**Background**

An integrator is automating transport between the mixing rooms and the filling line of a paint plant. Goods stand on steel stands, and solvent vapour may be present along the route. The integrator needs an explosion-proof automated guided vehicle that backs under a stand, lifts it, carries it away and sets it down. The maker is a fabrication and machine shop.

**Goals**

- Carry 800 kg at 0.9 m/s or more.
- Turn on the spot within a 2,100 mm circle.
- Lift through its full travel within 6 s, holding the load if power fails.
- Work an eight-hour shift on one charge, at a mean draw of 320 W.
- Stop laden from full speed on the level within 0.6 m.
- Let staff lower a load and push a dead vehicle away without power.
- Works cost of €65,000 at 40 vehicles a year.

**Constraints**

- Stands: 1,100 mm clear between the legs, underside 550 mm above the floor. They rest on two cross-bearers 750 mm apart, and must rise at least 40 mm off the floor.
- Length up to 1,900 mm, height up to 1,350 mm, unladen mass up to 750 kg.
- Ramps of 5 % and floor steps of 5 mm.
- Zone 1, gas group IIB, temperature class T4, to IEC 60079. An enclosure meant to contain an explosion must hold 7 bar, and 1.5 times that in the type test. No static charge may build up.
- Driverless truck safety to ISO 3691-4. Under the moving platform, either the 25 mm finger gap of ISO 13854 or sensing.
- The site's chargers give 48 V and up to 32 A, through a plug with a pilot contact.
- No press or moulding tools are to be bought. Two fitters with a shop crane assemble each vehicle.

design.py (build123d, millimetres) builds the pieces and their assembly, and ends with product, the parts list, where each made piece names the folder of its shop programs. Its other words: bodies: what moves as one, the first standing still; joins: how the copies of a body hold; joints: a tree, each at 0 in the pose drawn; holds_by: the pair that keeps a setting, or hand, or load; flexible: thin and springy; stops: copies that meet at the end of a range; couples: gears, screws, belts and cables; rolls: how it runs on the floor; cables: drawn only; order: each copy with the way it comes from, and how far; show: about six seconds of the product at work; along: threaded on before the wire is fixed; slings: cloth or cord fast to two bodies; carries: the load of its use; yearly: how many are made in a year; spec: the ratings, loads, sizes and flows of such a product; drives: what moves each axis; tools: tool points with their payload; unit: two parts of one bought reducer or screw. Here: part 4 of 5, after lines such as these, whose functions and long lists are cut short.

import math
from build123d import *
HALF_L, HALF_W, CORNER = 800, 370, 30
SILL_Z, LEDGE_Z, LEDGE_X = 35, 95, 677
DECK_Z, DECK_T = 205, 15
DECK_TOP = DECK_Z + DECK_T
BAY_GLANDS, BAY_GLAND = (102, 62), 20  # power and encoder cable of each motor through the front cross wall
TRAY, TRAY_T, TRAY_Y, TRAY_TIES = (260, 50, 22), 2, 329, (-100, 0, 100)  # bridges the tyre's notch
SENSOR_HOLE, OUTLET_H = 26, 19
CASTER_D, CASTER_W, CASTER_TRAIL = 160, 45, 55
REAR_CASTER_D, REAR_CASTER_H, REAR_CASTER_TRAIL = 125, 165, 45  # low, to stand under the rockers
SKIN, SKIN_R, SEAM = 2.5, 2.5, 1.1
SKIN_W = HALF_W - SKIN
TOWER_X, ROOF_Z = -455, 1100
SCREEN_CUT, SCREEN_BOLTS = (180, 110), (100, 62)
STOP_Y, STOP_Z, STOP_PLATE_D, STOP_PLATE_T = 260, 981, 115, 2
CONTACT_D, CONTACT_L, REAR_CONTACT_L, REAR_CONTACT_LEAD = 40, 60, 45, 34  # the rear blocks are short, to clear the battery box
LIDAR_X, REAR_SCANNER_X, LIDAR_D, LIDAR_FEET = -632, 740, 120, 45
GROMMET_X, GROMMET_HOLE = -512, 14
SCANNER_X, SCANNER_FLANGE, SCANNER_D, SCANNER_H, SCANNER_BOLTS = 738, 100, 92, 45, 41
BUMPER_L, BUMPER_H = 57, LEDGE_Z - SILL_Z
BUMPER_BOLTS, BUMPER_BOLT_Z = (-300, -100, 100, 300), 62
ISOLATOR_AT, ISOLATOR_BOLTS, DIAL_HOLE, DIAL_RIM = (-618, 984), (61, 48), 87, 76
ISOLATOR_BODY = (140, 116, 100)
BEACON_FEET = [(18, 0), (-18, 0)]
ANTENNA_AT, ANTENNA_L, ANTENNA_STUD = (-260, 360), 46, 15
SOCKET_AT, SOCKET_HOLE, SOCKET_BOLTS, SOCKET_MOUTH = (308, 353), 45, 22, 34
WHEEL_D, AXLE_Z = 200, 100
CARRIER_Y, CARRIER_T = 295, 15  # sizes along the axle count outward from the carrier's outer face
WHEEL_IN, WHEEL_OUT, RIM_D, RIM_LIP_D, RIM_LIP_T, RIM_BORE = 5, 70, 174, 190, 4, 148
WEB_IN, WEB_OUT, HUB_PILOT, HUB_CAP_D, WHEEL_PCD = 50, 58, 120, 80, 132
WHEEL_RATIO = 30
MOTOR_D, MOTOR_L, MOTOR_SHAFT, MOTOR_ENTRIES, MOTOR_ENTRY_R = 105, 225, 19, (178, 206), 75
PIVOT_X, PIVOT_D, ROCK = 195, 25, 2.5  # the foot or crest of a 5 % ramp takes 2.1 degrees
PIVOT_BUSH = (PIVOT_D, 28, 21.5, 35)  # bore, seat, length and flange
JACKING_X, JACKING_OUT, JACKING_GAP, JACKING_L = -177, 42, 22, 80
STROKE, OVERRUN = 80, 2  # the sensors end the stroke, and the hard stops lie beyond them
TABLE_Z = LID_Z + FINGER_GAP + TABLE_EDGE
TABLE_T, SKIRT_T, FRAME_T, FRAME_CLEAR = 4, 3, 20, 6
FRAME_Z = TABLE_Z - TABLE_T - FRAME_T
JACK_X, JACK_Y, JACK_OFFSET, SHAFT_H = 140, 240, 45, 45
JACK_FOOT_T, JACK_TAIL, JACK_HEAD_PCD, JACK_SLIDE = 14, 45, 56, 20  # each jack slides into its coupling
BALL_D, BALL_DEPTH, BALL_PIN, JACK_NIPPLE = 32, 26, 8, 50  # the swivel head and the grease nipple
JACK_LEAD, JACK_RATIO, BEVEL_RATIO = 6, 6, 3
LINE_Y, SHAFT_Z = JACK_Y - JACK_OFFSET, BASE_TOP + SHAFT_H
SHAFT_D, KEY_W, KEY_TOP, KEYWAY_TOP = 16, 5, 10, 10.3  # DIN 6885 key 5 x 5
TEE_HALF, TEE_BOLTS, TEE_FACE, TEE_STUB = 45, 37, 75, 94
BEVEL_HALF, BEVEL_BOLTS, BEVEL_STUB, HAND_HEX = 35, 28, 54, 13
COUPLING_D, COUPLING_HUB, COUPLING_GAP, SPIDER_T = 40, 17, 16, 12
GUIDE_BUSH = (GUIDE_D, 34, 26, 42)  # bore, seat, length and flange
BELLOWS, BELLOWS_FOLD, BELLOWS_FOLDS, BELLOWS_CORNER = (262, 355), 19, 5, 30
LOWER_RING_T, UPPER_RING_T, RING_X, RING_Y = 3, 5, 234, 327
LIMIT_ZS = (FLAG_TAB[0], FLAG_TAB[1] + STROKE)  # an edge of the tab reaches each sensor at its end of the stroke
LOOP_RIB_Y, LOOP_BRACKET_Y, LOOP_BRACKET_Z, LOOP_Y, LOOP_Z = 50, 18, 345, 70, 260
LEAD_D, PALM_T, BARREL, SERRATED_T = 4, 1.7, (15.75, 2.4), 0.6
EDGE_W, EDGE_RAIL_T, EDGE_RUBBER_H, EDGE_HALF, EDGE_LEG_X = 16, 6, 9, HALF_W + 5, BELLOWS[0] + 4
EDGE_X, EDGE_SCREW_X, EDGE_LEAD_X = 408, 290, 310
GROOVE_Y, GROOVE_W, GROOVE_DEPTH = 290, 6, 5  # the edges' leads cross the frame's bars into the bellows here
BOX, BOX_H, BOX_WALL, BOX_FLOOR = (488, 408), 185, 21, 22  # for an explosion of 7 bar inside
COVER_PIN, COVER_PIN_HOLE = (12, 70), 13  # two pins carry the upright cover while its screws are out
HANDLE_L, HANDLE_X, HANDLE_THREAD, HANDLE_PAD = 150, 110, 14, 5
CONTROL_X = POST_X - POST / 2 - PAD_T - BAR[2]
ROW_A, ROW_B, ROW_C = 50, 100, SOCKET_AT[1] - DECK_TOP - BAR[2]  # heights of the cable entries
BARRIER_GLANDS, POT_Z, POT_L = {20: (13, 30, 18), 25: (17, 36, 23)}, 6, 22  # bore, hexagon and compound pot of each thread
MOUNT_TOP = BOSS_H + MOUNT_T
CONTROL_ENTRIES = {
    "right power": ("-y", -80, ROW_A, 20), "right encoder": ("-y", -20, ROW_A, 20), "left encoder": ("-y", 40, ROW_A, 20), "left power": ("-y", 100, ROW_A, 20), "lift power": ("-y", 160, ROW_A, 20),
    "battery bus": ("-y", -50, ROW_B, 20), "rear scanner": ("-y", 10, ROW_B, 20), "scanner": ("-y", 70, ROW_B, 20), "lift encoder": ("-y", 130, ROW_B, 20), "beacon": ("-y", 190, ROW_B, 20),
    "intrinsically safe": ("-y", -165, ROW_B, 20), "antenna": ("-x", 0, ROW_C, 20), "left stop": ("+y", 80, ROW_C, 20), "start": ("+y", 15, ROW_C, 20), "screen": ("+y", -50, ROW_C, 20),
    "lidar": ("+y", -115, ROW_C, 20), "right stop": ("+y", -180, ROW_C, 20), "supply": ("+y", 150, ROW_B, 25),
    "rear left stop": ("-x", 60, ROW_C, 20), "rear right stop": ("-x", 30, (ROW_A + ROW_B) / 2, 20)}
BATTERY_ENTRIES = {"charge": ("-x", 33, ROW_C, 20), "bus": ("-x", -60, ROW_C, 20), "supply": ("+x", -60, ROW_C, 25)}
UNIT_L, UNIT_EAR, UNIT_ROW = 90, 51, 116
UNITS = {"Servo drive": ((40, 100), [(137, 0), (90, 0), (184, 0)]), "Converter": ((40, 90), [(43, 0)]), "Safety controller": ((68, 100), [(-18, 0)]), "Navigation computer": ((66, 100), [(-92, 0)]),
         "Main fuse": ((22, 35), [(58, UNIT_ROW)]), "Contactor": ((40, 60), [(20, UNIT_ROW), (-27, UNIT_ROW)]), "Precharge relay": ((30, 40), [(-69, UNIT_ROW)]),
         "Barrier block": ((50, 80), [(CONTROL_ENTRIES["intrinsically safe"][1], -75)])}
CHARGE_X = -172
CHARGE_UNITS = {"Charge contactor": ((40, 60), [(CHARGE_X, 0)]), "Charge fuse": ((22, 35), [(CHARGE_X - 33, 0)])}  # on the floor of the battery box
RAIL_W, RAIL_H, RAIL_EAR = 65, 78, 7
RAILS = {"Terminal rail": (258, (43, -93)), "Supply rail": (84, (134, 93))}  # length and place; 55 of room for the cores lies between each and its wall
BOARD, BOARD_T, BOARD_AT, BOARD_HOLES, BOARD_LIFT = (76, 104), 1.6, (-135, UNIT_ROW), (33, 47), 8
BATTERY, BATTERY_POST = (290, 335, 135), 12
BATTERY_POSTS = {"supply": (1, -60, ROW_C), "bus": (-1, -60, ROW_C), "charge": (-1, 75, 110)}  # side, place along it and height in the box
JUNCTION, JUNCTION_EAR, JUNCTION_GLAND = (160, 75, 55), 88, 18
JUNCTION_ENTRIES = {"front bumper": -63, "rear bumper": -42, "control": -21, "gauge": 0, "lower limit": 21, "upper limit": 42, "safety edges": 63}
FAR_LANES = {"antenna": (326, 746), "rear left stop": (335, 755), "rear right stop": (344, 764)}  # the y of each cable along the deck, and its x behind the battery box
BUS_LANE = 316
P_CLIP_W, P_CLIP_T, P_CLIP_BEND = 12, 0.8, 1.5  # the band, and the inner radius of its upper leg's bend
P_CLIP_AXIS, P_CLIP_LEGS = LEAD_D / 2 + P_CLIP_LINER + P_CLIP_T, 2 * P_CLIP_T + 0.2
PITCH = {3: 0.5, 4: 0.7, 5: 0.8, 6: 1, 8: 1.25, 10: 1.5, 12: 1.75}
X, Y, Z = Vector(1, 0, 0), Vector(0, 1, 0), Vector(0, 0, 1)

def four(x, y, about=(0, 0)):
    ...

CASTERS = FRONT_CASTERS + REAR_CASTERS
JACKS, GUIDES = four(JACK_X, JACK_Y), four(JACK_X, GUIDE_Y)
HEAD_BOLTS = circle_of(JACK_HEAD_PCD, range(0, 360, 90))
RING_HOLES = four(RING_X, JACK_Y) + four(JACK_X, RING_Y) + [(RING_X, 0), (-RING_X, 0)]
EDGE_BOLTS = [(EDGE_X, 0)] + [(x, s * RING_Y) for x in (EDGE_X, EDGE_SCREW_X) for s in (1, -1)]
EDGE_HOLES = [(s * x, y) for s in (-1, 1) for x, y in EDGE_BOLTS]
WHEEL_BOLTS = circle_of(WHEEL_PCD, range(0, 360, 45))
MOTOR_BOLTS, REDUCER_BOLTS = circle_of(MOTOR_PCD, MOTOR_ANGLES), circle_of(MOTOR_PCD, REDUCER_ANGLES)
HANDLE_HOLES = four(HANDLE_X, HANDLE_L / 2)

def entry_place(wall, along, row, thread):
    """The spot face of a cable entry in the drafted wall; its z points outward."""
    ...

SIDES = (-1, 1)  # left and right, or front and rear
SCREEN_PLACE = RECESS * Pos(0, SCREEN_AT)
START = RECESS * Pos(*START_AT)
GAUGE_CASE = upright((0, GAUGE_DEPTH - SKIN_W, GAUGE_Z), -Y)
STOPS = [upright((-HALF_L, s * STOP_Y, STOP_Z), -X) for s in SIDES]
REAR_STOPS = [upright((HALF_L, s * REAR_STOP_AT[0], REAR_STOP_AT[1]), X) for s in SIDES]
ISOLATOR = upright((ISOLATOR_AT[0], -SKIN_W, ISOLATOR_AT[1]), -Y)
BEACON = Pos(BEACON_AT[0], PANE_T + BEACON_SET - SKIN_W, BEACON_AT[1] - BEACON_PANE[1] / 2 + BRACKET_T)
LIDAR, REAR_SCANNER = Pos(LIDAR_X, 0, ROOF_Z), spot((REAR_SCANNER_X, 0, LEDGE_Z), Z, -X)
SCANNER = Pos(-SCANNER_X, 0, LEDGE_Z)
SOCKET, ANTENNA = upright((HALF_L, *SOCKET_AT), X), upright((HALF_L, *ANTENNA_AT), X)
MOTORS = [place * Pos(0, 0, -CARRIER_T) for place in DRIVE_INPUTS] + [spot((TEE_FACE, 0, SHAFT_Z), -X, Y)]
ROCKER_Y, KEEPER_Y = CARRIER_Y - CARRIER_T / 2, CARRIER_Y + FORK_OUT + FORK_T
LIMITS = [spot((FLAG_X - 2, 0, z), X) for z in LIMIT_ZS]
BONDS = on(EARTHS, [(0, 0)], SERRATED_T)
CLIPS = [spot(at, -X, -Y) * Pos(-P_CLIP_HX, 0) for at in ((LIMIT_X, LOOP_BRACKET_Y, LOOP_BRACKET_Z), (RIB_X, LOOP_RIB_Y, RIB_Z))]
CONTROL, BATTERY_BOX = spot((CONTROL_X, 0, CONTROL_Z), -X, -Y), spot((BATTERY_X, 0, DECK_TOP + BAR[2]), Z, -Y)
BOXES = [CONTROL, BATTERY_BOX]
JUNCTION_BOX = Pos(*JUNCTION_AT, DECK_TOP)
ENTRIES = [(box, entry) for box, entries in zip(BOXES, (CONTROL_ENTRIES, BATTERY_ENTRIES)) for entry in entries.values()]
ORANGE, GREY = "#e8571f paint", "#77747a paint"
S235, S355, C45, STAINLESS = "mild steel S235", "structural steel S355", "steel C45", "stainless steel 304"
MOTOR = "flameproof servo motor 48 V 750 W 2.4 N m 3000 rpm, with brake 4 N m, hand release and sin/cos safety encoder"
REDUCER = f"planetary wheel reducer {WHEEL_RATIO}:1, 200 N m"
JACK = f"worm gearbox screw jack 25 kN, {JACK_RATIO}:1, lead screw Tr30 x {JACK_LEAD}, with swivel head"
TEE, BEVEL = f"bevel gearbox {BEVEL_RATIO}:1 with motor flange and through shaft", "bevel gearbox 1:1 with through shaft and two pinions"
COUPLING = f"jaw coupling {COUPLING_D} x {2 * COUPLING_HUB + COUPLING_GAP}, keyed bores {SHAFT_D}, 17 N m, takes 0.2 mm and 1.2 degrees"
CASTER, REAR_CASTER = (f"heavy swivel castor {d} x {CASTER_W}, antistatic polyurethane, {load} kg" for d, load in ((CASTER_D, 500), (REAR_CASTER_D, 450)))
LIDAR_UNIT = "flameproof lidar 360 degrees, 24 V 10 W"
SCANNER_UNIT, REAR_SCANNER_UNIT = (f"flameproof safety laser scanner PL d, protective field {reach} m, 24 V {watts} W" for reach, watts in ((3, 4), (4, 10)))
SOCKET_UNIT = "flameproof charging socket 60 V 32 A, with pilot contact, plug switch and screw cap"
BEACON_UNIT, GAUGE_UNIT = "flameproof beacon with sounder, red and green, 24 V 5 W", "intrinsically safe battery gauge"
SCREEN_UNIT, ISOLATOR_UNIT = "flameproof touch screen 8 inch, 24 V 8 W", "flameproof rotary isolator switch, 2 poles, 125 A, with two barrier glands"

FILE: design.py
EDGE_UNIT = f"pressure-sensitive safety edge {EDGE_W} x {EDGE_RAIL_T + EDGE_RUBBER_H}, made to measure with two legs, 8k2, conductive skin, on an aluminium rail"
CLIP_UNIT = f"P-clip {LEAD_D} mm, band {P_CLIP_W} wide, rubber-lined steel, M5"


def some(name, *numbers):
    return [f"{name}-{k}" for k in numbers]


def run(name, last, first=1):
    return some(name, *range(first, last + 1))


def made(name, material, finish, **more):
    return {name: {"folder": name.lower().replace(" ", "_"), "material": material, "finish": finish, **more}}


def bought(unit, material, finish, grams, threads=()):
    return {"bought": unit, "material": material, "finish": finish, "grams": grams, **({"threads": list(threads)} if threads else {})}


def tapped(d, points, z0, z1, pitch=None, male=False):
    return [{"male": male, "d": d, "pitch": pitch or PITCH[d], "from": [x, y, z0], "to": [x, y, z1]} for x, y in points]


def put(copies, way=None, travel=60, path=None):
    step = {"put": [copies] if isinstance(copies, str) else copies}
    if path:
        return {**step, "path": [list(Vector(move)) for move in path]}
    return {**step, "from": list(Vector(way)), "travel": travel} if way else step


def group(name, *steps):
    return {"group": name, "steps": list(steps)}


def motor_parts(k):
    return [f"Motor {part}-{k}" for part in ("housing", "stator", "rotor", "brake", "encoder")] + some("Motor bearing", 2 * k - 1, 2 * k) + [f"Brake release lever-{k}"]


def jack_parts(k):
    return [f"Jack {part}-{k}" for part in ("housing", "worm wheel", "spindle", "swivel head", "worm")] + some("Jack thrust bearing", 2 * k - 1, 2 * k)


def coupling_parts(k):
    return [*some("Coupling hub", 2 * k - 1, 2 * k), f"Coupling spider-{k}"]


def coupled(*numbers):
    return [name for k in numbers for name in coupling_parts(k) + some("Coupling set screw", 2 * k - 1, 2 * k)]


def parts_of(unit, parts, k=1):
    return [f"{unit} {part}-{k}" for part in parts]


def cable(d, points, finish="black rubber", last="frame", carried=0):
    """Straight runs between the points, with bends of a little over three diameters; the last body carries so many points at its end, or all."""
    p = [Vector(q) for q in points]
    ways = [(b - a).normalized() for a, b in zip(p, p[1:])]
    through = [(p[0], ways[0])]
    for corner, a, b in zip(p[1:], ways, ways[1:]):
        if (turn := a.get_angle(b)) > 1:
            back = 3.3 * d * math.tan(math.radians(turn / 2))
            through += [(corner - a * back, a), (corner + b * back, b)]
    through.append((p[-1], ways[-1]))
    return {"d": d, "finish": finish, "through": [["frame" if carried and k < len(through) - carried else last, list(at), list(way)] for k, (at, way) in enumerate(through)]}


def point(place, *at):
    return (place * Pos(*at)).position


def within(box, *points):
    return [point(box, *p) for p in points]


def control_lead(name, z, terminal=None):
    """From the nearer rail in the control box, or from a terminal on top of a unit, through the gland to the height z."""
    wall, along, row, _ = CONTROL_ENTRIES[name]
    side = int(wall[0] + "1")
    length, (x, y) = RAILS["Supply rail" if side > 0 else "Terminal rail"]
    if terminal:
        inside = within(CONTROL, terminal, (*terminal[:2], 172), (along, 150, row))
    else:
        inside = within(CONTROL, (min(along, x + length / 2 - 8), y + side * RAIL_W / 2, row), (along, side * 170, row))
    return inside + [Vector(inside[-1].X, inside[-1].Y, z)]


def battery_post(name):
    side, along, z = BATTERY_POSTS[name]
    return side * (BATTERY[0] / 2 + BATTERY_POST), along, z


def battery_lead(name, y):
    start = point(BATTERY_BOX, *battery_post(name))
    return [start, Vector(start.X, y, start.Z)]


def junction_lead(name, y):
    start = point(JUNCTION_BOX, JUNCTION_ENTRIES[name], -JUNCTION[1] / 2 - JUNCTION_GLAND, JUNCTION[2] / 2)
    return [start, Vector(start.X, y, start.Z)]


def motor_cable(name, k, entry, d, z, drop_x):
    end = point(MOTORS[k], -MOTOR_ENTRY_R, 0, -MOTOR_ENTRIES[entry])
    y = SIDES[k] * BAY_GLANDS[entry]
    slack = [(drop_x, y, z), (drop_x, y, AXLE_Z), (-180, y, AXLE_Z), (-142, (y + end.Y) / 2, AXLE_Z - 24), (-104, end.Y, AXLE_Z)]
    return cable(d, control_lead(name, z) + slack + [end], "orange rubber" if entry == 0 else "black rubber", ("left carrier", "right carrier")[k], 3)


def laid(d, *points):
    """Points of a cable that lies on the deck or in a tray."""
    return [(x, y, DECK_TOP + TRAY_T + d / 2) for x, y in points]


def lift_cable(name, entry, d, y, *way):
    end, deck = point(MOTORS[2], -MOTOR_ENTRY_R, 0, -MOTOR_ENTRIES[entry]), laid(d, *way, (-260, y), (150, y))
    return cable(d, control_lead(name, deck[0][2]) + deck + [(end.X, y, end.Z), end], "orange rubber" if entry == 0 else "black rubber")


def far_lead(name, terminal, y):
    """From a terminal through the control box's far wall, along the deck and behind the battery box as far as y."""
    (_, along, row, _), (lane, x) = CONTROL_ENTRIES[name], FAR_LANES[name]
    inside = within(CONTROL, terminal, (*terminal[:2], 168), (-150, along, 155), (-185, along, row), (-lane, along, row))
    return inside + [(inside[-1].X, lane, 320), (-500, lane, 290)] + laid(7, (-420, lane), (x, lane), (x, y))


def barrel(k, beyond=0):
    return point(BONDS[k], BARREL[0] + beyond, 0, BARREL[1])


def loop(low, high, side):
    """It hangs between a point on the limit bracket and one on the cross rib, with slack for the stroke."""
    return [(low.X, low.Y, LOOP_Z), (low.X, side * LOOP_Y, LOOP_Z), (low.X, side * LOOP_Y, 365), (high.X, high.Y, 400)]


def edge_lead(i, j):
    """From inside the bellows, through a groove of the top frame, to a leg of a safety edge."""
    high, low = FRAME_Z + FRAME_T - GROOVE_DEPTH + LEAD_D / 2, FRAME_Z - EDGE_RAIL_T / 2
    return [Vector(i * x, j * y, z) for x, y, z in ((200, GROOVE_Y, high), (BELLOWS[0], GROOVE_Y, high), (EDGE_LEAD_X, GROOVE_Y, low), (EDGE_LEAD_X, RING_Y - EDGE_W / 2, low))]


def edge_cables():
    """The lead from the junction box reaches the front edge; a link goes on to the rear one, which ends in the resistor."""
    (low, high), under = (point(clip, 0, 0, P_CLIP_AXIS) for clip in CLIPS), FRAME_Z - 14
    front, start, end = edge_lead(-1, 1), edge_lead(-1, -1), edge_lead(1, -1)
    fixed = junction_lead("safety edges", 226) + [(-420, 100, 320), (-300, low.Y, 385), (low.X, low.Y, 385)]
    moving = [(high.X, high.Y, under), (front[0].X, high.Y, under), (front[0].X, GROOVE_Y, under)] + front
    return [cable(LEAD_D, fixed + loop(low, high, 1) + moving, "blue rubber", "table", 2 * len(moving) + 3),
            cable(LEAD_D, start[::-1] + [(s * 175, -GROOVE_Y, FRAME_Z - LEAD_D) for s in SIDES] + end, "blue rubber", "table")]


def top_of(name, k=0, end=1, x=0):
    (_, high), places = (UNITS | CHARGE_UNITS)[name]
    return places[k][0] + x, places[k][1] + end * 33, (MOUNT_TOP if name in UNITS else BOX_FLOOR) + high


def rail_at(x, name="Terminal rail", y=0):
    return x, RAILS[name][1][1] + y, MOUNT_TOP + RAIL_H


def supply_at(x, y=0):
    return rail_at(x, "Supply rail", y)


def board_at(x, y):
    return BOARD_AT[0] + x, BOARD_AT[1] + y, MOUNT_TOP + BOARD_LIFT + BOARD_T


def wire(d, a, b, finish, z=150, box=CONTROL):
    """Inside a box, from terminal to terminal in a bow."""
    return cable(d, within(box, a, (*a[:2], z), (*b[:2], z), b), finish + " rubber")


def drive_steps(k):
    """A rocker is welded, bored and filled on the bench, and goes up into its fork from below."""
    s, two, four_of = SIDES[k - 1] * Y, (2 * k - 1, 2 * k), range(4 * k - 3, 4 * k + 1)
    return [group(f"rocker {k}", put(f"Carrier plate-{k}"), put(f"Pivot boss-{k}", s), put(f"Caster seat-{k}", -s), put(f"Guard stay-{k}", -s), put(f"Toe guard-{k + 2}", -Z),
                  put(f"Pivot bush-{k}", s, 30), put(f"Pivot bush-{k + 2}", -s, 30), put(some("Buffer pad", *two), Z, 20),
                  put(parts_of("Rear caster", CASTER_PARTS, k), -Z, 170), put(some("Caster screw", *[n + 8 for n in four_of]), -Z, 25),
                  put(parts_of("Reducer", ("housing", "hub", "sun shaft"), k) + some("Reducer bearing", *two), s), put(some("Reducer screw", *two), -s),
                  put(motor_parts(k), -s), put(some("Drive motor screw", *four_of), -s),
                  group(f"wheel {k}", put(f"Wheel rim-{k}"), put(f"Tyre-{k}", -s, 80)),  # the tread is poured in a mould round the rim
                  put(f"@wheel {k}", s, 80), put(run("Wheel screw", 8 * k, 8 * k - 7), s)),
            put(f"@rocker {k}", -Z, 210), put(f"Pivot pin-{k}", s, 140), put(f"Pin keeper-{k}", path=[-5 * Z, 60 * s]), put(some("Keeper screw", *two), s, 50),
            group(f"jacking {k}", put(f"Jacking block-{k}"), group(f"jacking screw {k}", put(f"Jacking screw-{k}"), put(f"Jacking lock nut-{k}", -Z, 45)), put(f"@jacking screw {k}", Z, 45)),
            put(f"@jacking {k}", s, 90), put(some("Block screw", *two), s, 90)]


def line_steps(k):
    """From the tee outward, each unit slides along the base into its coupling: a bevel gearbox, then the two jacks that it turns."""
    s = SIDES[k - 1]
    steps = [put(coupling_parts(k + 4), s * Y, 30), put(parts_of("Bevel gearbox", ("housing", "pinion", "shaft"), k) + [f"Hand drive pinion-{k}"], path=[20 * s * Y, 150 * Z]),
             put(run("Gearbox screw", 4 * k + 4, 4 * k + 1), Z, 110)]
    for n, (x, y) in enumerate(JACKS, 1):
        if y * s > 0:
            way = math.copysign(1, x) * X
            steps += [put(coupling_parts(n), way, 30), put(jack_parts(n), path=[JACK_SLIDE * way, 250 * Z]), put(f"Grease nipple-{n}", s * Y, 20)]
    return steps


def handle_steps(k, way):
    return [put(some("Strap handle", 2 * k - 1, 2 * k), way, 20), put(run("Handle screw", 4 * k, 4 * k - 3), way, 20)]


def entries_of(box):
    """Wall, way out and end of the name of each gland of a box."""
    return [(entry[0], (box * entry_place(*entry)).z_axis.direction, f"M{thread}-{k}")
            for thread in BARRIER_GLANDS for k, (place, entry) in enumerate([e for e in ENTRIES if e[1][3] == thread], 1) if place is box]


def gland_steps(box):
    steps = {}
    for wall, way, name in entries_of(box):
        steps.setdefault(wall, (way, []))[1].append(f"Barrier gland {name}")
    return [put(names, way, 30) for way, names in steps.values()]


def potting_step(box):
    """The cables are laid, their cores are spread in the pots and the compound is filled in; it sets before the cover goes on."""
    return {"put": [f"Barrier compound {name}" for *_, name in entries_of(box)], "in_place": "poured"}


def bond_steps(k, way):
    return [put(f"Serrated washer-{k}", way, 15), put(f"Ring terminal-{k}", way, 15), put(f"Bonding screw-{k}" if k < len(BONDS) else "Bonding nut-1", way, 15)]


def clip_steps(k):
    return [put(parts_of("P-clip", ("band", "liner"), k), -X, 15), put(f"Clip screw-{k}", -X, 15)]


DECK, LEFT, RIGHT, FRONT_SHEET, REAR_SHEET, POCKET = "Deck plate-1", "Left side sheet-1", "Right side sheet-1", "Front sheet-1", "Rear sheet-1", "Lift pocket-1"
CROSS_WALLS = ("Front cross wall-1", "Rear cross wall-1")
CASTER_PARTS, LIDAR_PARTS = ("plate", "fork", "wheel"), ("base", "window", "cap")
CLINCHED = [POCKET] * 6 + [REAR_SHEET] * 4 + ["Gauge bracket-1"] * 2 + ["Beacon bracket-1"] * 4
LUG_SHEETS = [FRONT_SHEET] * 4 + [LEFT] * 4 + [RIGHT] * 4 + [LEFT] * 4 + [RIGHT] * 4 + [LEFT] * 2 + [RIGHT] * 2
WELDS = [  # MAG fillets on the chassis, the rockers and the top frame, with 309L wire at the toe guards; TIG on the shell and the table; capacitor discharge for the studs
    *[(name, DECK) for name in ["Spine-1", *CROSS_WALLS, *run("Cable tray", 2), *run("End wall", 2), *run("Side plate", 4), *run("Fork cheek", 4), *run("Tower post", 2), LEFT, RIGHT, FRONT_SHEET, REAR_SHEET]],
    *[(f"Side plate-{k}", name) for k in range(1, 5) for e in [(k - 1) % 2 + 1] for name in (CROSS_WALLS[e - 1], f"End wall-{e}", ("Front ledge-1", "Rear ledge-1")[e - 1], f"Bumper rail-{e}")],
    *[(ledge_copy, f"{name}-{e}") for e, ledge_copy in ((1, "Front ledge-1"), (2, "Rear ledge-1")) for name in ("End wall", "Bumper rail")],
    *[(CROSS_WALLS[e - 1], name) for e in (1, 2) for name in ("Spine-1", f"Cover foot-{e}", f"Cover foot-{e + 2}")], *[(CROSS_WALLS[1], name) for name in run("Fork cheek", 4)],
    *[(name, "Floor plate-1") for name in (CROSS_WALLS[0], *some("Side plate", 1, 3), *run("Toe guard", 2))],
    *[(f"Carrier plate-{k}", name) for k in (1, 2) for name in (f"Pivot boss-{k}", f"Caster seat-{k}", f"Toe guard-{k + 2}")],
    *[(f"Guard stay-{k}", name) for k in (1, 2) for name in (f"Caster seat-{k}", f"Toe guard-{k + 2}")],
    *[(post, name) for post in run("Tower post", 2) for name in ("Tower beam-1", "Tower back-1")], *zip(run("Post pad", 4), some("Tower post", 1, 2, 2, 1)),
    *[(side, name) for side in (LEFT, RIGHT) for name in (FRONT_SHEET, REAR_SHEET, "Tower back-1", POCKET)], ("Tower back-1", FRONT_SHEET), ("Tower back-1", POCKET),
    ("Screen recess-1", FRONT_SHEET), *[(cheek, name) for cheek in run("Recess cheek", 2) for name in ("Screen recess-1", FRONT_SHEET)],
    *zip(run("Panel lug", 24), LUG_SHEETS), *[(name, LEFT) for name in [*run("Stud lug", 4), "Gauge bracket-1"]], *zip(run("Lid lug", 5), [RIGHT, LEFT, REAR_SHEET, REAR_SHEET, REAR_SHEET]),
    *[(name, "Isolator panel-1") for name in run("Panel stud", 4)], *[(name, "Table top-1") for name in [*run("Table skirt", 2), *run("Table stud", 8), "Earth stud-1"]],
    *[(name, "Top frame-1") for name in run("Post block", 4) + run("Cross rib", 2)],
    *[(f"{rib} rib-{1 if at < 0 else 2}", f"Post block-{k}") for k, place in enumerate(GUIDES, 1) for rib, at in zip(("Cross", "Long"), place)]]
SCREWS = {"Panel screw": "ISO7380 M6x10", "Earth strap screw": "ISO7380 M6x12", "Fitting screw": "ISO7380 M5x10", "Bellows screw": "ISO4017 M5x10", "Jacking screw": f"ISO4017 M12x{JACKING_L}",
          "Caster screw": "ISO4762 M10x20", "Jack foot screw": "ISO4762 M10x25", "Block screw": "ISO4762 M10x70", "Base screw": "ISO4762 M10x30", "Stop washer screw": "ISO4762 M12x30",
          "Bumper screw": "ISO4762 M8x20", "Box mounting screw": "ISO4762 M8x20", "Lift motor screw": "ISO4762 M8x25", "Guide housing screw": "ISO4762 M8x25", "Reducer screw": "ISO4762 M8x30",
          "Drive motor screw": "ISO4762 M8x40", "Box cover screw": "ISO4762 M10x50 class 8.8", "Wheel screw": "ISO4762 M6x20", "Limit bracket screw": "ISO4762 M6x16", "Boss screw": "ISO4762 M6x16",
          "Gearbox screw": "ISO4762 M6x100", "Roof lidar screw": "ISO4762 M5x8", "Ledge sensor screw": "ISO4762 M5x12", "Screen screw": "ISO4762 M5x10", "Beacon screw": "ISO4762 M5x10",
          "Gauge screw": "ISO4762 M5x10", "Unit screw": "ISO4762 M4x8", "Board screw": "ISO4762 M3x8", "Post screw": "ISO4762 M12x130", "Spindle head screw": "ISO4762 M8x25",
          "Keeper screw": "ISO4762 M8x20", "Handle screw": "ISO4762 M6x16", "Charge unit screw": "ISO4762 M4x10", "Junction box screw": "ISO4762 M5x12",
          "Box bar screw": "ISO10642 M8x20", "Top frame screw": "ISO10642 M5x25", "Coupling set screw": "ISO4026 M6x10", "Panel nut": "ISO7040 M5", "Table nut": "ISO7040 M8",
          "Flag screw": "ISO4762 M5x12", "Clip screw": "ISO4762 M5x8", "Bonding nut": "ISO7040 M5",
          "Bonding screw": "ISO4762 M5x8", "Clinch nut": "CLINCH M5", "Earth nut": "CLINCH M6", "Antenna nut": "ISO7040 M8", "Jacking lock nut": "ISO4035 M12",
          "Limit sensor nut": "ISO4035 M12x1", "Panel washer": "ISO7089 M5", "Table washer": "ISO7089 M8", "Cover pin": "ISO2338 {}x{}".format(*COVER_PIN), "Board standoff": "STANDOFF M3x12"}
PATCHED = ["Fitting screw", "Gauge screw", "Junction box screw", "Panel screw", "Box cover screw", "Bellows screw", "Jacking screw"]  # they touch plastics that adhesive would crack, or are turned in service
MADE = [
    (S355, ORANGE, ["Deck plate", "Spine", "Front cross wall", "Rear cross wall", "End wall", "Side plate", "Front ledge", "Rear ledge", "Bumper rail", "Floor plate", "Cover foot", "Fork cheek"]),
    (S235, ORANGE, ["Tower post", "Post pad", "Tower beam", "Cable tray", "Left side sheet", "Right side sheet", "Front sheet", "Rear sheet", "Tower back", "Lift pocket", "Screen recess", "Recess cheek", "Panel lug", "Stud lug",
                    "Lid lug", "Gauge bracket", "Front panel", "Side panel", "Isolator panel", "Gauge panel", "Service panel", "Wheel cover", "Rear lid"]),
    (S355, GREY, ["Carrier plate", "Pivot boss", "Caster seat", "Guard stay", "Lift base", "Top frame"]), (C45, GREY, ["Wheel rim"]), (S355, "zinc steel", ["Stop washer", "Pin keeper", "Jacking block"]),
    (S235, "zinc steel", ["Beacon bracket", "Limit bracket", "Limit flag", "Lower bellows frame", "Upper bellows frame", "Box bar"]),
    (C45, "blackened steel", ["Guide housing"]), (C45, "chrome", ["Pivot pin", "Guide post"]),
    (STAINLESS, "stainless steel", ["Toe guard", "Stop plate"]), (STAINLESS, "#b9b1a8 brushed stainless steel", ["Table top", "Table skirt"]),
    ("aluminium A356", GREY, ["Control box", "Battery box"]), ("aluminium 6061-T6", GREY, ["Box cover"]),
    ("aluminium 5052-H32", "aluminium", ["Mounting plate"]), ("PC", "clear", ["Beacon pane", "Gauge pane"]), ("rubber NBR", "black rubber", ["Buffer pad"]), ("FR4", "green", ["IO board"]),
    (S355, GREY, ["Post block", "Long rib", "Cross rib"]), (S355, "blackened steel", ["Head shim"])]
MIDDLE = [(0, 0)]
COMPOSITE = "mild steel strip with sintered bronze and PTFE lining"
CASTER_AXLES = [("frame", "Caster", DECK_Z, CASTER_D, CASTER_TRAIL)] * 2 + [(f"{side} carrier", "Rear caster", REAR_CASTER_H, REAR_CASTER_D, REAR_CASTER_TRAIL) for side in ("left", "right")]
WHEEL_Y = CARRIER_Y + (WHEEL_IN + WHEEL_OUT) / 2
SIDE_NAMES = ("left", "right")
SUPPLY_Y = 28 - SKIN_W  # under the isolator's entry

product = {
    "name": "Explosion-proof lifting AGV, 800 kg",
    "yearly": 40,
    "pieces": {
        **{name: entry for material, finish, names in MADE for piece in names for name, entry in made(piece, material, finish).items()},
        **{name: {"bought": size + (" with nylon patch" if name in PATCHED else " with thread lock patch" if name.endswith("screw") else "")} for name, size in SCREWS.items()},
        "Panel stud": bought("weld stud M5 x 16, ISO 13918 PT, steel 4.8, copper plated", S235, "copper plated steel", 2.2, tapped(5, MIDDLE, 2, 16, male=True)),
        "Table stud": bought("large-flange weld stud M8 x 35, stainless A2", STAINLESS, "stainless steel", 12, tapped(8, MIDDLE, 2, 35, male=True)),
        "Earth stud": bought("large-flange weld stud M5 x 12, stainless A2", STAINLESS, "stainless steel", 2.2, tapped(5, MIDDLE, 2, 12, male=True)),
        "Serrated washer": bought("serrated lock washer M5, DIN 6798 A, stainless A2", STAINLESS, "stainless steel", 0.25),
        "P-clip band": bought(CLIP_UNIT, "zinc steel", "zinc steel", 3.9), "P-clip liner": {**bought(CLIP_UNIT, "rubber", "black rubber", 0.5), "flexible": True},
        "Safety edge rail": bought(EDGE_UNIT, "aluminium", "aluminium", 260, tapped(5, EDGE_BOLTS, 0, -EDGE_RAIL_T)), "Safety edge profile": bought(EDGE_UNIT, "rubber", "black rubber", 110),
        **{name: bought("flanged composite bush {} x {} x {}, flange {}".format(*size), COMPOSITE, "tin-plated steel", grams) for name, size, grams in (("Pivot bush", PIVOT_BUSH, 24), ("Guide bush", GUIDE_BUSH, 46))},
        "Grease nipple": bought("grease nipple M6, DIN 71412 A, straight", "zinc steel", "zinc steel", 3.1, tapped(6, MIDDLE, 0, -5.5, male=True)),
        "Strap handle": bought(f"strap handle {HANDLE_L}, spring steel in an antistatic sleeve, 40 kg", "steel", "black plastic", 70),
        "Ring terminal": bought("bare ring terminal 4 mm2, M5", "copper, tinned", "tin", 1.5),
        "Coupling hub": bought(COUPLING, "steel", "blackened steel", 165, [{"male": False, "d": 6, "pitch": PITCH[6], "from": [COUPLING_D / 2, 0, z], "to": [KEYWAY_TOP, 0, z]} for z in [(COUPLING_GAP + COUPLING_HUB) / 2]]),
        "Coupling spider": bought(COUPLING, "polyurethane", "#c0281e plastic", 9),
        "Caster plate": bought(CASTER, "steel", "zinc steel", 1500), "Caster fork": bought(CASTER, "steel", "zinc steel", 1400), "Caster wheel": bought(CASTER, "polyurethane on cast iron", "#8c1c14 plastic", 2100),
        "Rear caster plate": bought(REAR_CASTER, "steel", "zinc steel", 1500), "Rear caster fork": bought(REAR_CASTER, "steel", "zinc steel", 1200),
        "Rear caster wheel": bought(REAR_CASTER, "polyurethane on cast iron", "#8c1c14 plastic", 1500),
        "Tyre": bought("tyre 200 x 64 cast on the maker's rim, antistatic polyurethane 93 Shore A, diamond tread", "polyurethane", "#b0140c plastic", 700),
        "Motor housing": bought(MOTOR, "steel", "#3c3f44 paint", 5200), "Motor stator": bought(MOTOR, "electrical steel", "copper", 1800), "Motor rotor": bought(MOTOR, "steel", "steel", 1250),
        "Motor bearing": bought(MOTOR, "bearing steel", "bright steel", 70), "Motor brake": bought(MOTOR, "steel", "blackened steel", 850), "Motor encoder": bought(MOTOR, "aluminium", "black plastic", 80),
        "Brake release lever": bought(MOTOR, "steel", "#c0281e paint", 50),
        "Reducer housing": bought(REDUCER, "steel", GREY, 3600, tapped(8, MOTOR_BOLTS + REDUCER_BOLTS, 0, 16)), "Reducer bearing": bought(REDUCER, "bearing steel", "bright steel", 250),
        "Reducer hub": bought(REDUCER, "steel", GREY, 3000, tapped(6, WHEEL_BOLTS, WEB_IN, WEB_IN - 15)), "Reducer sun shaft": bought(REDUCER, "steel", "steel", 220),
        "Jack housing": bought(JACK, "ductile iron", "#2f4f8f paint", 4800, [{"male": False, "d": 6, "pitch": PITCH[6], "from": [0, JACK_NIPPLE, SHAFT_H], "to": [0, JACK_NIPPLE - 8, SHAFT_H]}]),
        "Jack thrust bearing": bought(JACK, "bearing steel", "bright steel", 120), "Jack worm wheel": bought(JACK, "bronze", "bronze", 500), "Jack worm": bought(JACK, "steel", "bright steel", 490),
        "Jack spindle": bought(JACK, C45, "bright steel", 1700), "Jack swivel head": bought(JACK, C45, "bright steel", 720, tapped(8, HEAD_BOLTS, 0, -16)),
        "Tee gearbox housing": bought(TEE, "cast iron", "#2f4f8f paint", 4500, [{"male": False, "d": 8, "pitch": PITCH[8], "from": [TEE_FACE, y, z], "to": [TEE_FACE - 18, y, z]} for y, z in MOTOR_BOLTS]),
        "Tee gearbox pinion": bought(TEE, "steel", "steel", 200), "Tee gearbox shaft": bought(TEE, "steel", "bright steel", 520),
        "Bevel gearbox housing": bought(BEVEL, "cast iron", "#2f4f8f paint", 2200), "Bevel gearbox pinion": bought(BEVEL, "steel", "bright steel", 150), "Bevel gearbox shaft": bought(BEVEL, "steel", "bright steel", 220),
        "Hand drive pinion": bought(BEVEL, "steel", "bright steel", 95),
        "Bellows": bought("lift table bellows 524 x 710, antistatic coated fabric", "fabric", "#66676a fabric", 700),
        "Limit sensor": bought("inductive proximity sensor M12, 4 mm range, NAMUR, 8.2 V", "brass", "nickel-plated", 25, tapped(12, MIDDLE, 0, -45, 1, True)),
        "Bumper": bought("pressure-sensitive safety bumper 740 x 60, conductive skin, on an aluminium rail", "foam", "#b3aca4 rubber", 1300, tapped(8, [(y, BUMPER_BOLT_Z - SILL_Z - BUMPER_H / 2) for y in BUMPER_BOLTS], 0, 14)),
        **{f"{name} {part}": entry for name, unit in (("Lidar", LIDAR_UNIT), ("Rear scanner", REAR_SCANNER_UNIT)) for part, entry in zip(LIDAR_PARTS, (
            bought(unit, "aluminium", "#a29e9c paint", 800, tapped(5, four(LIDAR_FEET, LIDAR_FEET), 0, 6)), bought(unit, "glass", "#40340a plastic", 500), bought(unit, "aluminium", "#b5aea6 paint", 400)))},
        "Scanner base": bought(SCANNER_UNIT, "aluminium", "#0f31b0 paint", 800, tapped(5, four(SCANNER_BOLTS, SCANNER_BOLTS), 0, 7)), "Scanner window": bought(SCANNER_UNIT, "glass", "#35900c plastic", 150),
        "Screen case": bought(SCREEN_UNIT, "aluminium", "#4a4a4c paint", 2200, tapped(5, four(*SCREEN_BOLTS), 0, 10)), "Screen glass": bought(SCREEN_UNIT, "glass", "#3ddd3b plastic", 100),
        "Emergency stop button": bought("emergency stop button 22 mm, 40 mm head, twist release", "PA6", "#d81e0c plastic", 45, tapped(22, MIDDLE, 0, -20, 1.5, True)),
        "Stop contact block": bought("flameproof contact block 2 NC with ring nut", "PA6", "black plastic", 110, tapped(22, MIDDLE, 0, -18, 1.5)),
        "Rear stop contact block": bought("short flameproof contact block 2 NC with ring nut and side lead", "PA6", "black plastic", 90, tapped(22, MIDDLE, 0, -18, 1.5)),
        "Start button": bought("push button 22 mm, green", "PA6", "#2fbf2f plastic", 25, tapped(22, MIDDLE, 0, -20, 1.5, True)),
        "Start contact block": bought("flameproof contact block 1 NO with ring nut", "PA6", "black plastic", 100, tapped(22, MIDDLE, 0, -18, 1.5)),
        "Isolator body": bought(ISOLATOR_UNIT, "aluminium", "#b8431a paint", 2600, tapped(5, four(*ISOLATOR_BOLTS), 0, -10)), "Isolator knob": bought(ISOLATOR_UNIT, "aluminium", "#e0481c paint", 80),

        "Beacon base": bought(BEACON_UNIT, "aluminium", "#77747a paint", 250, tapped(5, BEACON_FEET, 0, 10)), "Beacon red lens": bought(BEACON_UNIT, "glass", "#a82858 plastic", 110), "Beacon green lens": bought(BEACON_UNIT, "glass", "#4fa85e plastic", 110),
        "Gauge case": bought(GAUGE_UNIT, "ABS", "#8d8b8c plastic", 130), "Gauge bezel": bought(GAUGE_UNIT, "ABS", "#3d8a84 plastic", 5), "Gauge display": bought(GAUGE_UNIT, "glass", "#a87828 plastic", 3),
        "Charging socket": bought(SOCKET_UNIT, "aluminium", "black plastic", 300, tapped(SOCKET_MOUTH, MIDDLE, 4, -10, 1.5)),
        "Socket cap": bought(SOCKET_UNIT, "aluminium", "black plastic", 55, tapped(SOCKET_MOUTH, MIDDLE, 0, -12, 1.5, True)),
        "Junction box": bought("Ex i junction box 160 x 75 x 55 with terminals and seven cable glands, antistatic", "PA6-GF30", "#2f6fc0 plastic", 550),
        "Antenna": bought("Wi-Fi whip antenna with isolating coupler", "brass", "black plastic", 20, tapped(8, MIDDLE, 0, -ANTENNA_STUD, male=True)),
        "Grommet": bought("rubber grommet for a 14 mm hole, 14 x 8, 2.5 mm panel", "rubber", "black rubber", 1),
        "Earth strap": bought("antistatic earthing strap, conductive rubber", "rubber", "black rubber", 10),
        "Gland M20": bought("flameproof brass cable gland M20 x 1.5, cable 6 to 13 mm", "brass", "nickel-plated", 110, tapped(20, MIDDLE, 0, -14, 1.5, True)),
        **{f"Barrier gland M{thread}": bought(f"flameproof brass barrier cable gland M{thread} x 1.5 with compound pot, IEC 60079-1, cable {sizes} mm", "brass", "nickel-plated", grams, tapped(thread, MIDDLE, 0, -14, 1.5, True))
           for thread, sizes, grams in ((20, "6 to 13", 170), (25, "10 to 17", 240))},
        **{f"Barrier compound M{thread}": bought(f"two-part epoxy potting resin, the fill of an M{thread} barrier gland", "resin", "#3f7f5f plastic", grams) for thread, grams in ((20, 8), (25, 13))},
        "Battery": bought("LiFePO4 battery 48 V 60 Ah with BMS protection, thermistors and 63 A fuse", "steel", "#24467a paint", 28000, tapped(6, HANDLE_HOLES, BATTERY[2], BATTERY[2] - HANDLE_THREAD)),
        "Charge contactor": bought("contactor 2 poles 60 V 50 A with mirror contact, coil 24 V", "PA6", "black plastic", 300),
        "Charge fuse": bought("fuse 32 A 80 V in its holder, with a neutral link", "PA6", "white plastic", 90),
        "Servo drive": bought("servo drive 48 V, 25 A, 60 A peak, CANopen, safe torque off, logic supply 24 V", "aluminium", "#222428 paint", 550),
        "Barrier block": bought("isolating intrinsic safety barriers, 10 channels, 24 V", "PA6", "#2f6fc0 plastic", 400),
        "Navigation computer": bought("fanless navigation computer with Wi-Fi, 24 V 25 W", "aluminium", "aluminium", 900),
        "Safety controller": bought("safety controller PL d with speed monitor and force-guided relay outputs, 24 V 6 W", "PA6", "#e8c21c plastic", 500),
        "Converter": bought("DC-DC converter 48 V to 24 V 200 W", "aluminium", "aluminium", 350),
        "Contactor": bought("sealed contactor 48 V 150 A with mirror contact, coil 24 V", "PA6", "black plastic", 300),
        "Precharge relay": bought("precharge relay 60 V with resistor 22 ohm 50 W, coil 24 V", "PA6", "black plastic", 130),
        "Main fuse": bought("fuse 50 A 80 V in its holder", "PA6", "white plastic", 90),
        "Terminal rail": bought("double-deck terminal blocks on a 35 mm rail", "PA6", "#9a9c9e plastic", 950),
        "Supply rail": bought("terminal blocks 16 mm2 and fuse terminals on a 35 mm rail", "PA6", "#9a9c9e plastic", 350),
        "Tilt sensor": bought("safety tilt sensor PL d, gyro-compensated, two channels, 24 V 1 W", "PA6", "black plastic", 100),
    },
    "bodies": {
        "frame": [DECK],
        **{f"{side} carrier": [*[f"{piece}-{k}" for piece in ("Carrier plate", "Pivot boss", "Caster seat", "Guard stay", "Rear caster plate", "Reducer housing", "Jacking block", "Jacking screw", "Jacking lock nut")],
                               *[name for name in motor_parts(k) if "rotor" not in name], f"Toe guard-{k + 2}", *some("Pivot bush", k, k + 2), *run("Caster screw", 4 * k + 8, 4 * k + 5),
                               *[name for piece in ("Buffer pad", "Block screw", "Reducer bearing", "Reducer screw") for name in run(piece, 2 * k, 2 * k - 1)],
                               *run("Drive motor screw", 4 * k, 4 * k - 3)] for k, side in enumerate(SIDE_NAMES, 1)},
        **{f"{side} wheel": [f"Reducer hub-{k}", f"Wheel rim-{k}", f"Tyre-{k}", *run("Wheel screw", 8 * k, 8 * k - 7)] for k, side in enumerate(SIDE_NAMES, 1)},
        **{f"{side} rotor": [f"Motor rotor-{k}", f"Reducer sun shaft-{k}"] for k, side in enumerate(SIDE_NAMES, 1)},
        **{f"caster {part} {k}": [f"{unit} {part}-{2 - k % 2}"] for k, (_, unit, *_) in enumerate(CASTER_AXLES, 1) for part in ("fork", "wheel")},
        "table": ["Top frame-1", "Table top-1", "Upper bellows frame-1", "Limit flag-1", "Earth stud-1", "Bonding nut-1", "P-clip band-2", "P-clip liner-2", "Clip screw-2",
                  *run("Serrated washer", 4, 2), *run("Ring terminal", 4, 2), *run("Bonding screw", 3, 2), *run("Spindle head screw", 16), *run("Top frame screw", len(EDGE_HOLES + RING_HOLES)),
                  *[name for piece in ("Table skirt", "Long rib", "Cross rib", "Flag screw", "Safety edge rail", "Safety edge profile") for name in run(piece, 2)],
                  *[name for piece in ("Table stud", "Table washer", "Table nut") for name in run(piece, 8)],
                  *[name for piece in ("Jack spindle", "Jack swivel head", "Head shim", "Post block", "Guide post", "Stop washer", "Stop washer screw", "Post screw") for name in run(piece, 4)]],
        **{f"worm wheel {k}": [f"Jack worm wheel-{k}"] for k in range(1, 5)},
        "left line shaft": ["Bevel gearbox shaft-1", *some("Jack worm", 3, 4), *coupled(3, 4)],
        "right line shaft": ["Bevel gearbox shaft-2", *some("Jack worm", 1, 2), *coupled(1, 2)],
        "cross shaft": ["Tee gearbox shaft-1", *run("Bevel gearbox pinion", 2), *coupled(5, 6)],
        **{f"{side} hand drive": [f"Hand drive pinion-{k}"] for k, side in enumerate(SIDE_NAMES, 1)},
        "lift rotor": ["Motor rotor-3", "Tee gearbox pinion-1"],
        "isolator knob": ["Isolator knob-1"],
    },
    "joins": [
        *[[a, b, "weld"] for a, b in WELDS],
        *[[f"Pivot bush-{k}", f"Pivot boss-{2 - k % 2}", "press"] for k in range(1, 5)],
        *[[f"Guide bush-{k}", f"Guide housing-{k}", "press"] for k in range(1, 5)],
        *[[name, "Control box-1", "press"] for name in run("Cover pin", 2)],
        *[[nut, sheet, "press"] for nut, sheet in zip(run("Clinch nut", 16), CLINCHED)], ["Earth nut-1", "Floor plate-1", "press"],
        *[[f"Tyre-{k}", f"Wheel rim-{k}", "glue"] for k in (1, 2)],  # the tread is cast onto the primed rim
        *[[name, "Mounting plate-1", "press"] for name in run("Board standoff", 4)],
        *[[f"Buffer pad-{k}", f"Carrier plate-{(k + 1) // 2}", "glue"] for k in range(1, 5)],
        *[[f"Barrier compound {name}", f"Barrier gland {name}", "glue"] for box in BOXES for *_, name in entries_of(box)],
        ["Gauge pane-1", "Gauge panel-1", "glue"], ["Bellows-1", "Lower bellows frame-1", "glue"], ["Bellows-1", "Upper bellows frame-1", "glue"], ["Grommet-1", "Tower back-1", "snap"], ["Grommet-2", "Beacon bracket-1", "snap"],
    ],
    "joints": [
        *[joint for s, side in zip(SIDES, SIDE_NAMES) for joint in (
            {"name": f"{side} suspension", "type": "hinge", "on": "frame", "moves": f"{side} carrier", "at": [PIVOT_X, s * ROCKER_Y, AXLE_Z], "axis": [0, 1, 0], "range": [-ROCK, ROCK], "holds_by": "load"},  # its two wheels follow the floor
            {"name": f"{side} hand drive", "type": "hinge", "on": "frame", "moves": f"{side} hand drive", "at": [0, s * (LINE_Y + BEVEL_HALF), SHAFT_Z], "axis": [0, 1, 0]},
            {"name": f"{side} wheel", "type": "hinge", "on": f"{side} carrier", "moves": f"{side} wheel", "at": [0, s * WHEEL_Y, AXLE_Z], "axis": [0, 1, 0]},
            {"name": f"{side} rotor", "type": "hinge", "on": f"{side} carrier", "moves": f"{side} rotor", "at": [0, s * CARRIER_Y, AXLE_Z], "axis": [0, 1, 0]},
            {"name": f"{side} line shaft", "type": "hinge", "on": "frame", "moves": f"{side} line shaft", "at": [0, s * LINE_Y, SHAFT_Z], "axis": [1, 0, 0]})],
        *[joint for k, ((x, y), (body, _, high, d, trail)) in enumerate(zip(CASTERS, CASTER_AXLES), 1) for joint in (
            {"name": f"caster swivel {k}", "type": "hinge", "on": body, "moves": f"caster fork {k}", "at": [x, y, high - 26], "axis": [0, 0, 1]},
            {"name": f"caster wheel {k}", "type": "hinge", "on": f"caster fork {k}", "moves": f"caster wheel {k}", "at": [x - trail, y, d / 2], "axis": [0, 1, 0]})],
        {"name": "lift", "type": "slide", "on": "frame", "moves": "table", "at": [0, 0, FRAME_Z], "axis": [0, 0, 1], "range": [-OVERRUN, STROKE + OVERRUN]},
        *[{"name": f"worm wheel {k}", "type": "hinge", "on": "frame", "moves": f"worm wheel {k}", "at": [x, y, SHAFT_Z], "axis": [0, 0, 1]} for k, (x, y) in enumerate(JACKS, 1)],
        {"name": "cross shaft", "type": "hinge", "on": "frame", "moves": "cross shaft", "at": [0, 0, SHAFT_Z], "axis": [0, 1, 0]},
        {"name": "lift rotor", "type": "hinge", "on": "frame", "moves": "lift rotor", "at": [TEE_FACE, 0, SHAFT_Z], "axis": [1, 0, 0]},
        {"name": "isolator", "type": "hinge", "on": "frame", "moves": "isolator knob", "at": list(ISOLATOR.position), "axis": [0, 1, 0], "range": [0, 90], "holds_by": ["Isolator knob-1", "Isolator body-1"]},
    ],
    "stops": [
        *[{"joint": f"{side} suspension", "at": at, "between": [f"Buffer pad-{n}", DECK]} for k, side in enumerate(SIDE_NAMES, 1) for at, n in ((ROCK, 2 * k - 1), (-ROCK, 2 * k))],
        {"joint": "lift", "at": -OVERRUN, "between": ["Guide post-1", "Guide bush-1"]}, {"joint": "lift", "at": STROKE + OVERRUN, "between": ["Stop washer-1", "Guide housing-1"]},
    ],
    # The motors drive, and the wheels and the table follow. The cross shaft turns both line shafts, and each of these both of its worm wheels; the list is a tree that runs the other way
    "couples": [
        *[{"follows": f"{side} rotor", "drive": f"{side} wheel", "ratio": -WHEEL_RATIO, "between": [f"Reducer sun shaft-{k}", f"Reducer hub-{k}"], "unit": True} for k, side in enumerate(SIDE_NAMES, 1)],
        *[{"follows": f"worm wheel {k}", "drive": "lift", "ratio": -360 / JACK_LEAD, "between": [f"Jack worm wheel-{k}", f"Jack spindle-{k}"], "unit": True} for k in range(1, 5)],
        {"follows": "right line shaft", "drive": "worm wheel 1", "ratio": JACK_RATIO, "between": ["Jack worm-1", "Jack worm wheel-1"], "unit": True},
        {"follows": "left line shaft", "drive": "worm wheel 3", "ratio": -JACK_RATIO, "between": ["Jack worm-3", "Jack worm wheel-3"], "unit": True},
        {"follows": "cross shaft", "drive": "right line shaft", "ratio": 1, "between": ["Bevel gearbox pinion-2", "Bevel gearbox shaft-2"], "unit": True},
        *[{"follows": f"{side} hand drive", "drive": f"{side} line shaft", "ratio": -s, "between": [f"Hand drive pinion-{k}", f"Bevel gearbox shaft-{k}"], "unit": True} for k, (s, side) in enumerate(zip(SIDES, SIDE_NAMES), 1)],
        {"follows": "lift rotor", "drive": "cross shaft", "ratio": -BEVEL_RATIO, "between": ["Tee gearbox pinion-1", "Tee gearbox shaft-1"], "unit": True},
    ],
    "slings": [["Bellows-1", "frame", "table"]],
    "rolls": {"along": [1, 0, 0], "wheels": [["left wheel", "Tyre-1"], ["right wheel", "Tyre-2"], *[[f"caster wheel {k}", name] for k, name in enumerate(run("Caster wheel", 2) + run("Rear caster wheel", 2), 1)]]},
    # The lift's load runs from the table top straight into the bars of the top frame, on which it lies, and down the four spindles.
    # Wheels: 2.4 N m x 30 x 0.9. Lift: 2.4 N m x 3 x 6 x 2 pi / 6 mm at 25 %; the drive limits its peak to twice that.
    "drives": [*[{"joint": f"{side} wheel", "by": [f"Motor stator-{k}", f"Motor rotor-{k}"], "rated": 64, "peak": 160, "speed": 600, "brake": True} for k, side in enumerate(SIDE_NAMES, 1)],
               {"joint": "lift", "by": ["Motor stator-3", "Motor rotor-3"], "rated": 11000, "peak": 22000, "speed": 16, "brake": True}],
    "tools": [{"on": "Table top-1", "at": [0, 0, TABLE_Z], "payload_kg": 800}],
    "carries": [{"on": ["Table top-1"], "newtons": 7850}],
    # Rails
    #   48 V: battery (63 A fuse) > supply cable, 2 x 10 mm2 > isolator > main fuse 50 A > two contactors in series > three servo drives, 18 A rated and 45 A peak each.
    #     The precharge relay bridges the second contactor through 22 ohm for a second before it closes, so the inrush is 2.3 A.
    #     Wheels and lift never run together: 40 A at full load, 95 A for a second or two. The minus returns by way of the supply rail.
    #   48 V charge, 32 A: socket > charge contactor, both poles > charge fuse 32 A > battery. The charger's pilot feeds the coil through the BMS, so the socket is dead without a plug.
    #     The socket's plug switch and the contactor's mirror contact reach the safety controller in the battery's bus cable, and keep the drives off.
    #   24 V, 8 A: main fuse > fuse terminal 10 A > converter > computer, safety controller, the drives' logic and encoders, IO board, barriers, screen, lidar and both scanners.
    #   24 V safe, 2 A: IO board > two monitored contacts of the safety controller, in series and on separate plugs > three brakes of 0.6 A.
    #     Three more outputs hold the contactors and the precharge relay; each contactor's mirror contact comes back in the same lead.
    #   8.2 V intrinsically safe: barriers > one screened multicore > junction box > limit sensors, bumpers, the table's safety edges and gauge. The computer sends the gauge its reading.
    # Each motor has a power cable with its brake pair, and an encoder cable, to its servo drive by way of the terminal rail; the encoders also feed the safety controller's speed monitor.
    # All four stops, both bumpers and both scanners reach the safety controller in two channels. Laden, it stops from 1.05 m/s in 0.5 m; the field on the leading side reaches 0.8 m.
    #   The safety controller feeds the tilt sensor and reads it in two channels; downhill it holds the speed to 0.75 m/s.
    #   The fields shrink to dock only under a safely limited 0.2 m/s, from which it stops in 35 mm, within the bumper's depth.
    #   A scanner trip is a braked stop by the drives; then torque goes off and the brakes close, while the contactors stay in. A stop button or bumper also opens the contactors, until the start button is pressed.
    #   The table lowers only with both fields clear, the sounder on and the safety edges' 8k2 loop sound. The scanners don't see the flanks; there the edges guard the gap over the body.
    #     A touch stops the lift within 1 mm, takes its torque off and closes its brake; it may then only rise.
    # Lidar, scanners, screen and antenna go to the computer; computer, drives, IO board and battery share the CAN bus; the IO board switches the beacon's red, green and sounder, each on its own core.
    # No cable is 3 m long, so each enters its box through a barrier gland (IEC 60079-14); the bought flameproof units come with potted leads or barrier glands of their own.
    # Against static: stud under the table top > lead > top frame > lead > limit bracket > lift base > chassis > strap > floor. Each earth point is bare, under a serrated washer.
    # Cables have all their cores in one sheath; only the 48 V wires in the control box are single cores. The ties that hold them in the trays and at the deck's windows are left out
    "cables": [
        cable(16, battery_lead("supply", SUPPLY_Y) + laid(16, (370, SUPPLY_Y), (ISOLATOR_AT[0], SUPPLY_Y)) + [point(ISOLATOR, 0, -ISOLATOR_BODY[1] / 2 - 20, -28)], "orange rubber"),
        cable(16, control_lead("supply", ISOLATOR_AT[1]) + [point(ISOLATOR, CONTROL_X - ROW_B - ISOLATOR_AT[0], 0, -ISOLATOR_BODY[2] - 20)], "orange rubber"),
        cable(12, within(BATTERY_BOX, top_of("Charge contactor"), (*top_of("Charge contactor")[:2], ROW_C), (-335, BATTERY_ENTRIES["charge"][1], ROW_C), (-335, 115, ROW_C))
              + [point(SOCKET, 0, 0, -100), point(SOCKET, 0, 0, -60)], "orange rubber"),
        wire(6, top_of("Charge contactor", 0, -1, 8), top_of("Charge fuse", 0, -1), "red", 105, BATTERY_BOX),
        cable(6, within(BATTERY_BOX, top_of("Charge fuse"), (*top_of("Charge fuse")[:2], 80), (top_of("Charge fuse")[0], *battery_post("charge")[1:]), battery_post("charge")), "red rubber"),
        cable(3, within(BATTERY_BOX, top_of("Charge contactor", 0, -1, -10), (CHARGE_X - 10, -38, 95), (CHARGE_X - 10, -70, 115), (battery_post("bus")[0], -70, 115)), "yellow rubber"),
        cable(8, control_lead("battery bus", DECK_TOP + 6) + laid(8, (-430, 195), (-290, BUS_LANE), (380, BUS_LANE)) + battery_lead("bus", BUS_LANE)[::-1]),
        motor_cable("left power", 0, 0, 12, 270, -340), motor_cable("left encoder", 0, 1, 8, 285, -320),
        motor_cable("right power", 1, 0, 12, 270, -340), motor_cable("right encoder", 1, 1, 8, 285, -320),
        lift_cable("lift power", 0, 12, -325, (-430, -195)), lift_cable("lift encoder", 1, 8, -314, (-440, -130)),
        cable(10, [point(CONTROL, top_of("Barrier block")[0], UNITS["Barrier block"][1][0][1] - UNIT_L / 2, ROW_B)] + junction_lead("control", -CONTROL_ENTRIES["intrinsically safe"][1])[::-1], "blue rubber"),
        cable(6, junction_lead("lower limit", 197) + [(-440, 30, LIMIT_ZS[0]), (-300, 0, LIMIT_ZS[0]), point(LIMITS[0], 0, 0, -45)], "blue rubber"),
        cable(6, junction_lead("upper limit", 215) + [(-420, 60, 310), (-300, 0, LIMIT_ZS[1]), point(LIMITS[1], 0, 0, -45)], "blue rubber"),
        cable(7, junction_lead("gauge", 180) + laid(7, (-480, 100), (-400, -250), (-330, -305), (-150, -305.5)) + [(-70, -331, 262), (0, -331, 262), point(GAUGE_CASE, 0, -28, 13.5)], "blue rubber"),
        cable(6, junction_lead("rear bumper", 150) + [(-600, 8, 247), (-600, 8, 70), (580, 8, 70), (680, 0, BUMPER_BOLT_Z), (HALF_L, 0, BUMPER_BOLT_Z)], "blue rubber"),
        cable(6, junction_lead("front bumper", 150) + [(-645, 50, 247), (-645, 50, 160), (-645, 0, BUMPER_BOLT_Z), (-HALF_L, 0, BUMPER_BOLT_Z)], "blue rubber"),
        *edge_cables(),
        cable(LEAD_D, [barrel(0), *loop(barrel(0), barrel(1), -1), barrel(1)], "#9cc41c rubber", "table", 5),
        cable(LEAD_D, [barrel(2), barrel(2, 25), (0, 452, barrel(2).Z), barrel(3, 22), barrel(3)], "#9cc41c rubber", "table"),
        cable(7, control_lead("beacon", BEACON.position.Z + OUTLET_H) + [point(BEACON, x, y, OUTLET_H) for x, y in ((-135, 150), (0, 150), (0, 36))]),
        cable(6, far_lead("antenna", top_of("Navigation computer", 0, -1, -20), ANTENNA_AT[0]) + [(FAR_LANES["antenna"][1], *ANTENNA_AT), point(ANTENNA, 0, 0, -ANTENNA_STUD)]),
        *[cable(7, far_lead(f"rear {side} stop", top_of("Safety controller", 0, 1, x), place.position.Y + 50) + [point(place, 0, -y, -SKIN - REAR_CONTACT_LEAD) for y in (70, CONTACT_D / 2)])
          for side, x, place in zip(SIDE_NAMES, (-22, 13), REAR_STOPS)],
        cable(7, control_lead("rear scanner", LEDGE_Z + OUTLET_H) + [(580, -10, LEDGE_Z + OUTLET_H), (640, 0, LEDGE_Z + OUTLET_H), point(REAR_SCANNER, LIDAR_D / 2 + 8, 0, OUTLET_H)]),
        cable(7, control_lead("scanner", 270) + [(-635, 0, 190), (-635, 0, LEDGE_Z + OUTLET_H), point(SCANNER, 65, 0, OUTLET_H)]),
        *[cable(7, control_lead(f"{side} stop", 870, top_of("Safety controller", 0, 1, -27 * s)) + [(-700, s * 200, 900), (-700, s * STOP_Y, STOP_Z), point(place, 0, 0, -SKIN - CONTACT_L)])
          for s, side, place in zip(SIDES, SIDE_NAMES, STOPS)],
        cable(6, control_lead("start", 890, top_of("Safety controller", 0, 1, 18)) + [point(START, 0, 0, -120), point(START, 0, 0, -SKIN - CONTACT_L)]),
        cable(8, control_lead("screen", 900, top_of("Navigation computer", 0, 1, 24)) + [point(SCREEN_PLACE, 0, 0, -90), point(SCREEN_PLACE, 0, 0, -35)]),
        cable(6, control_lead("lidar", 900, top_of("Navigation computer", 0, 1, -22)) + [(GROMMET_X, 0, 1000), (GROMMET_X, 0, ROOF_Z + OUTLET_H + 1), point(LIDAR, LIDAR_D / 2 + 8, 0, OUTLET_H)], "grey rubber"),
        # 48 V in the control box
        wire(7, supply_at(140, 20), top_of("Main fuse"), "red", 140), wire(7, top_of("Main fuse", 0, -1), top_of("Contactor"), "red", 120), wire(7, top_of("Contactor", 0, -1, 8), top_of("Contactor", 1, -1), "red", 120),
        wire(3, top_of("Contactor", 1, -1, -12), top_of("Precharge relay", 0, -1), "red", 110), wire(3, top_of("Precharge relay"), top_of("Contactor", 1, 1, -12), "red", 110),
        *[wire(6, top_of("Contactor", 1, 1, x), top_of("Servo drive", k, 1, -14), "red", z) for k, (x, z) in enumerate(((4, 161), (-4, 154), (12, 168)))],
        *[wire(6, supply_at(x, 10), top_of("Servo drive", k, 1, -6), "black", 154) for k, x in enumerate((156, 148, 164))],
        *[wire(6, top_of("Servo drive", k, -1, -12), rail_at(CONTROL_ENTRIES[f"{name} power"][1]), "orange", z) for k, (name, z) in enumerate((("left", 154), ("right", 161), ("lift", 154)))],
        wire(4, top_of("Main fuse", 0, -1, 6), supply_at(98, -10), "red", 128), wire(4, supply_at(98, 20), top_of("Converter", 0, 1, 14), "red", 147), wire(4, supply_at(170, -20), top_of("Converter", 0, 1, 6), "black", 176),
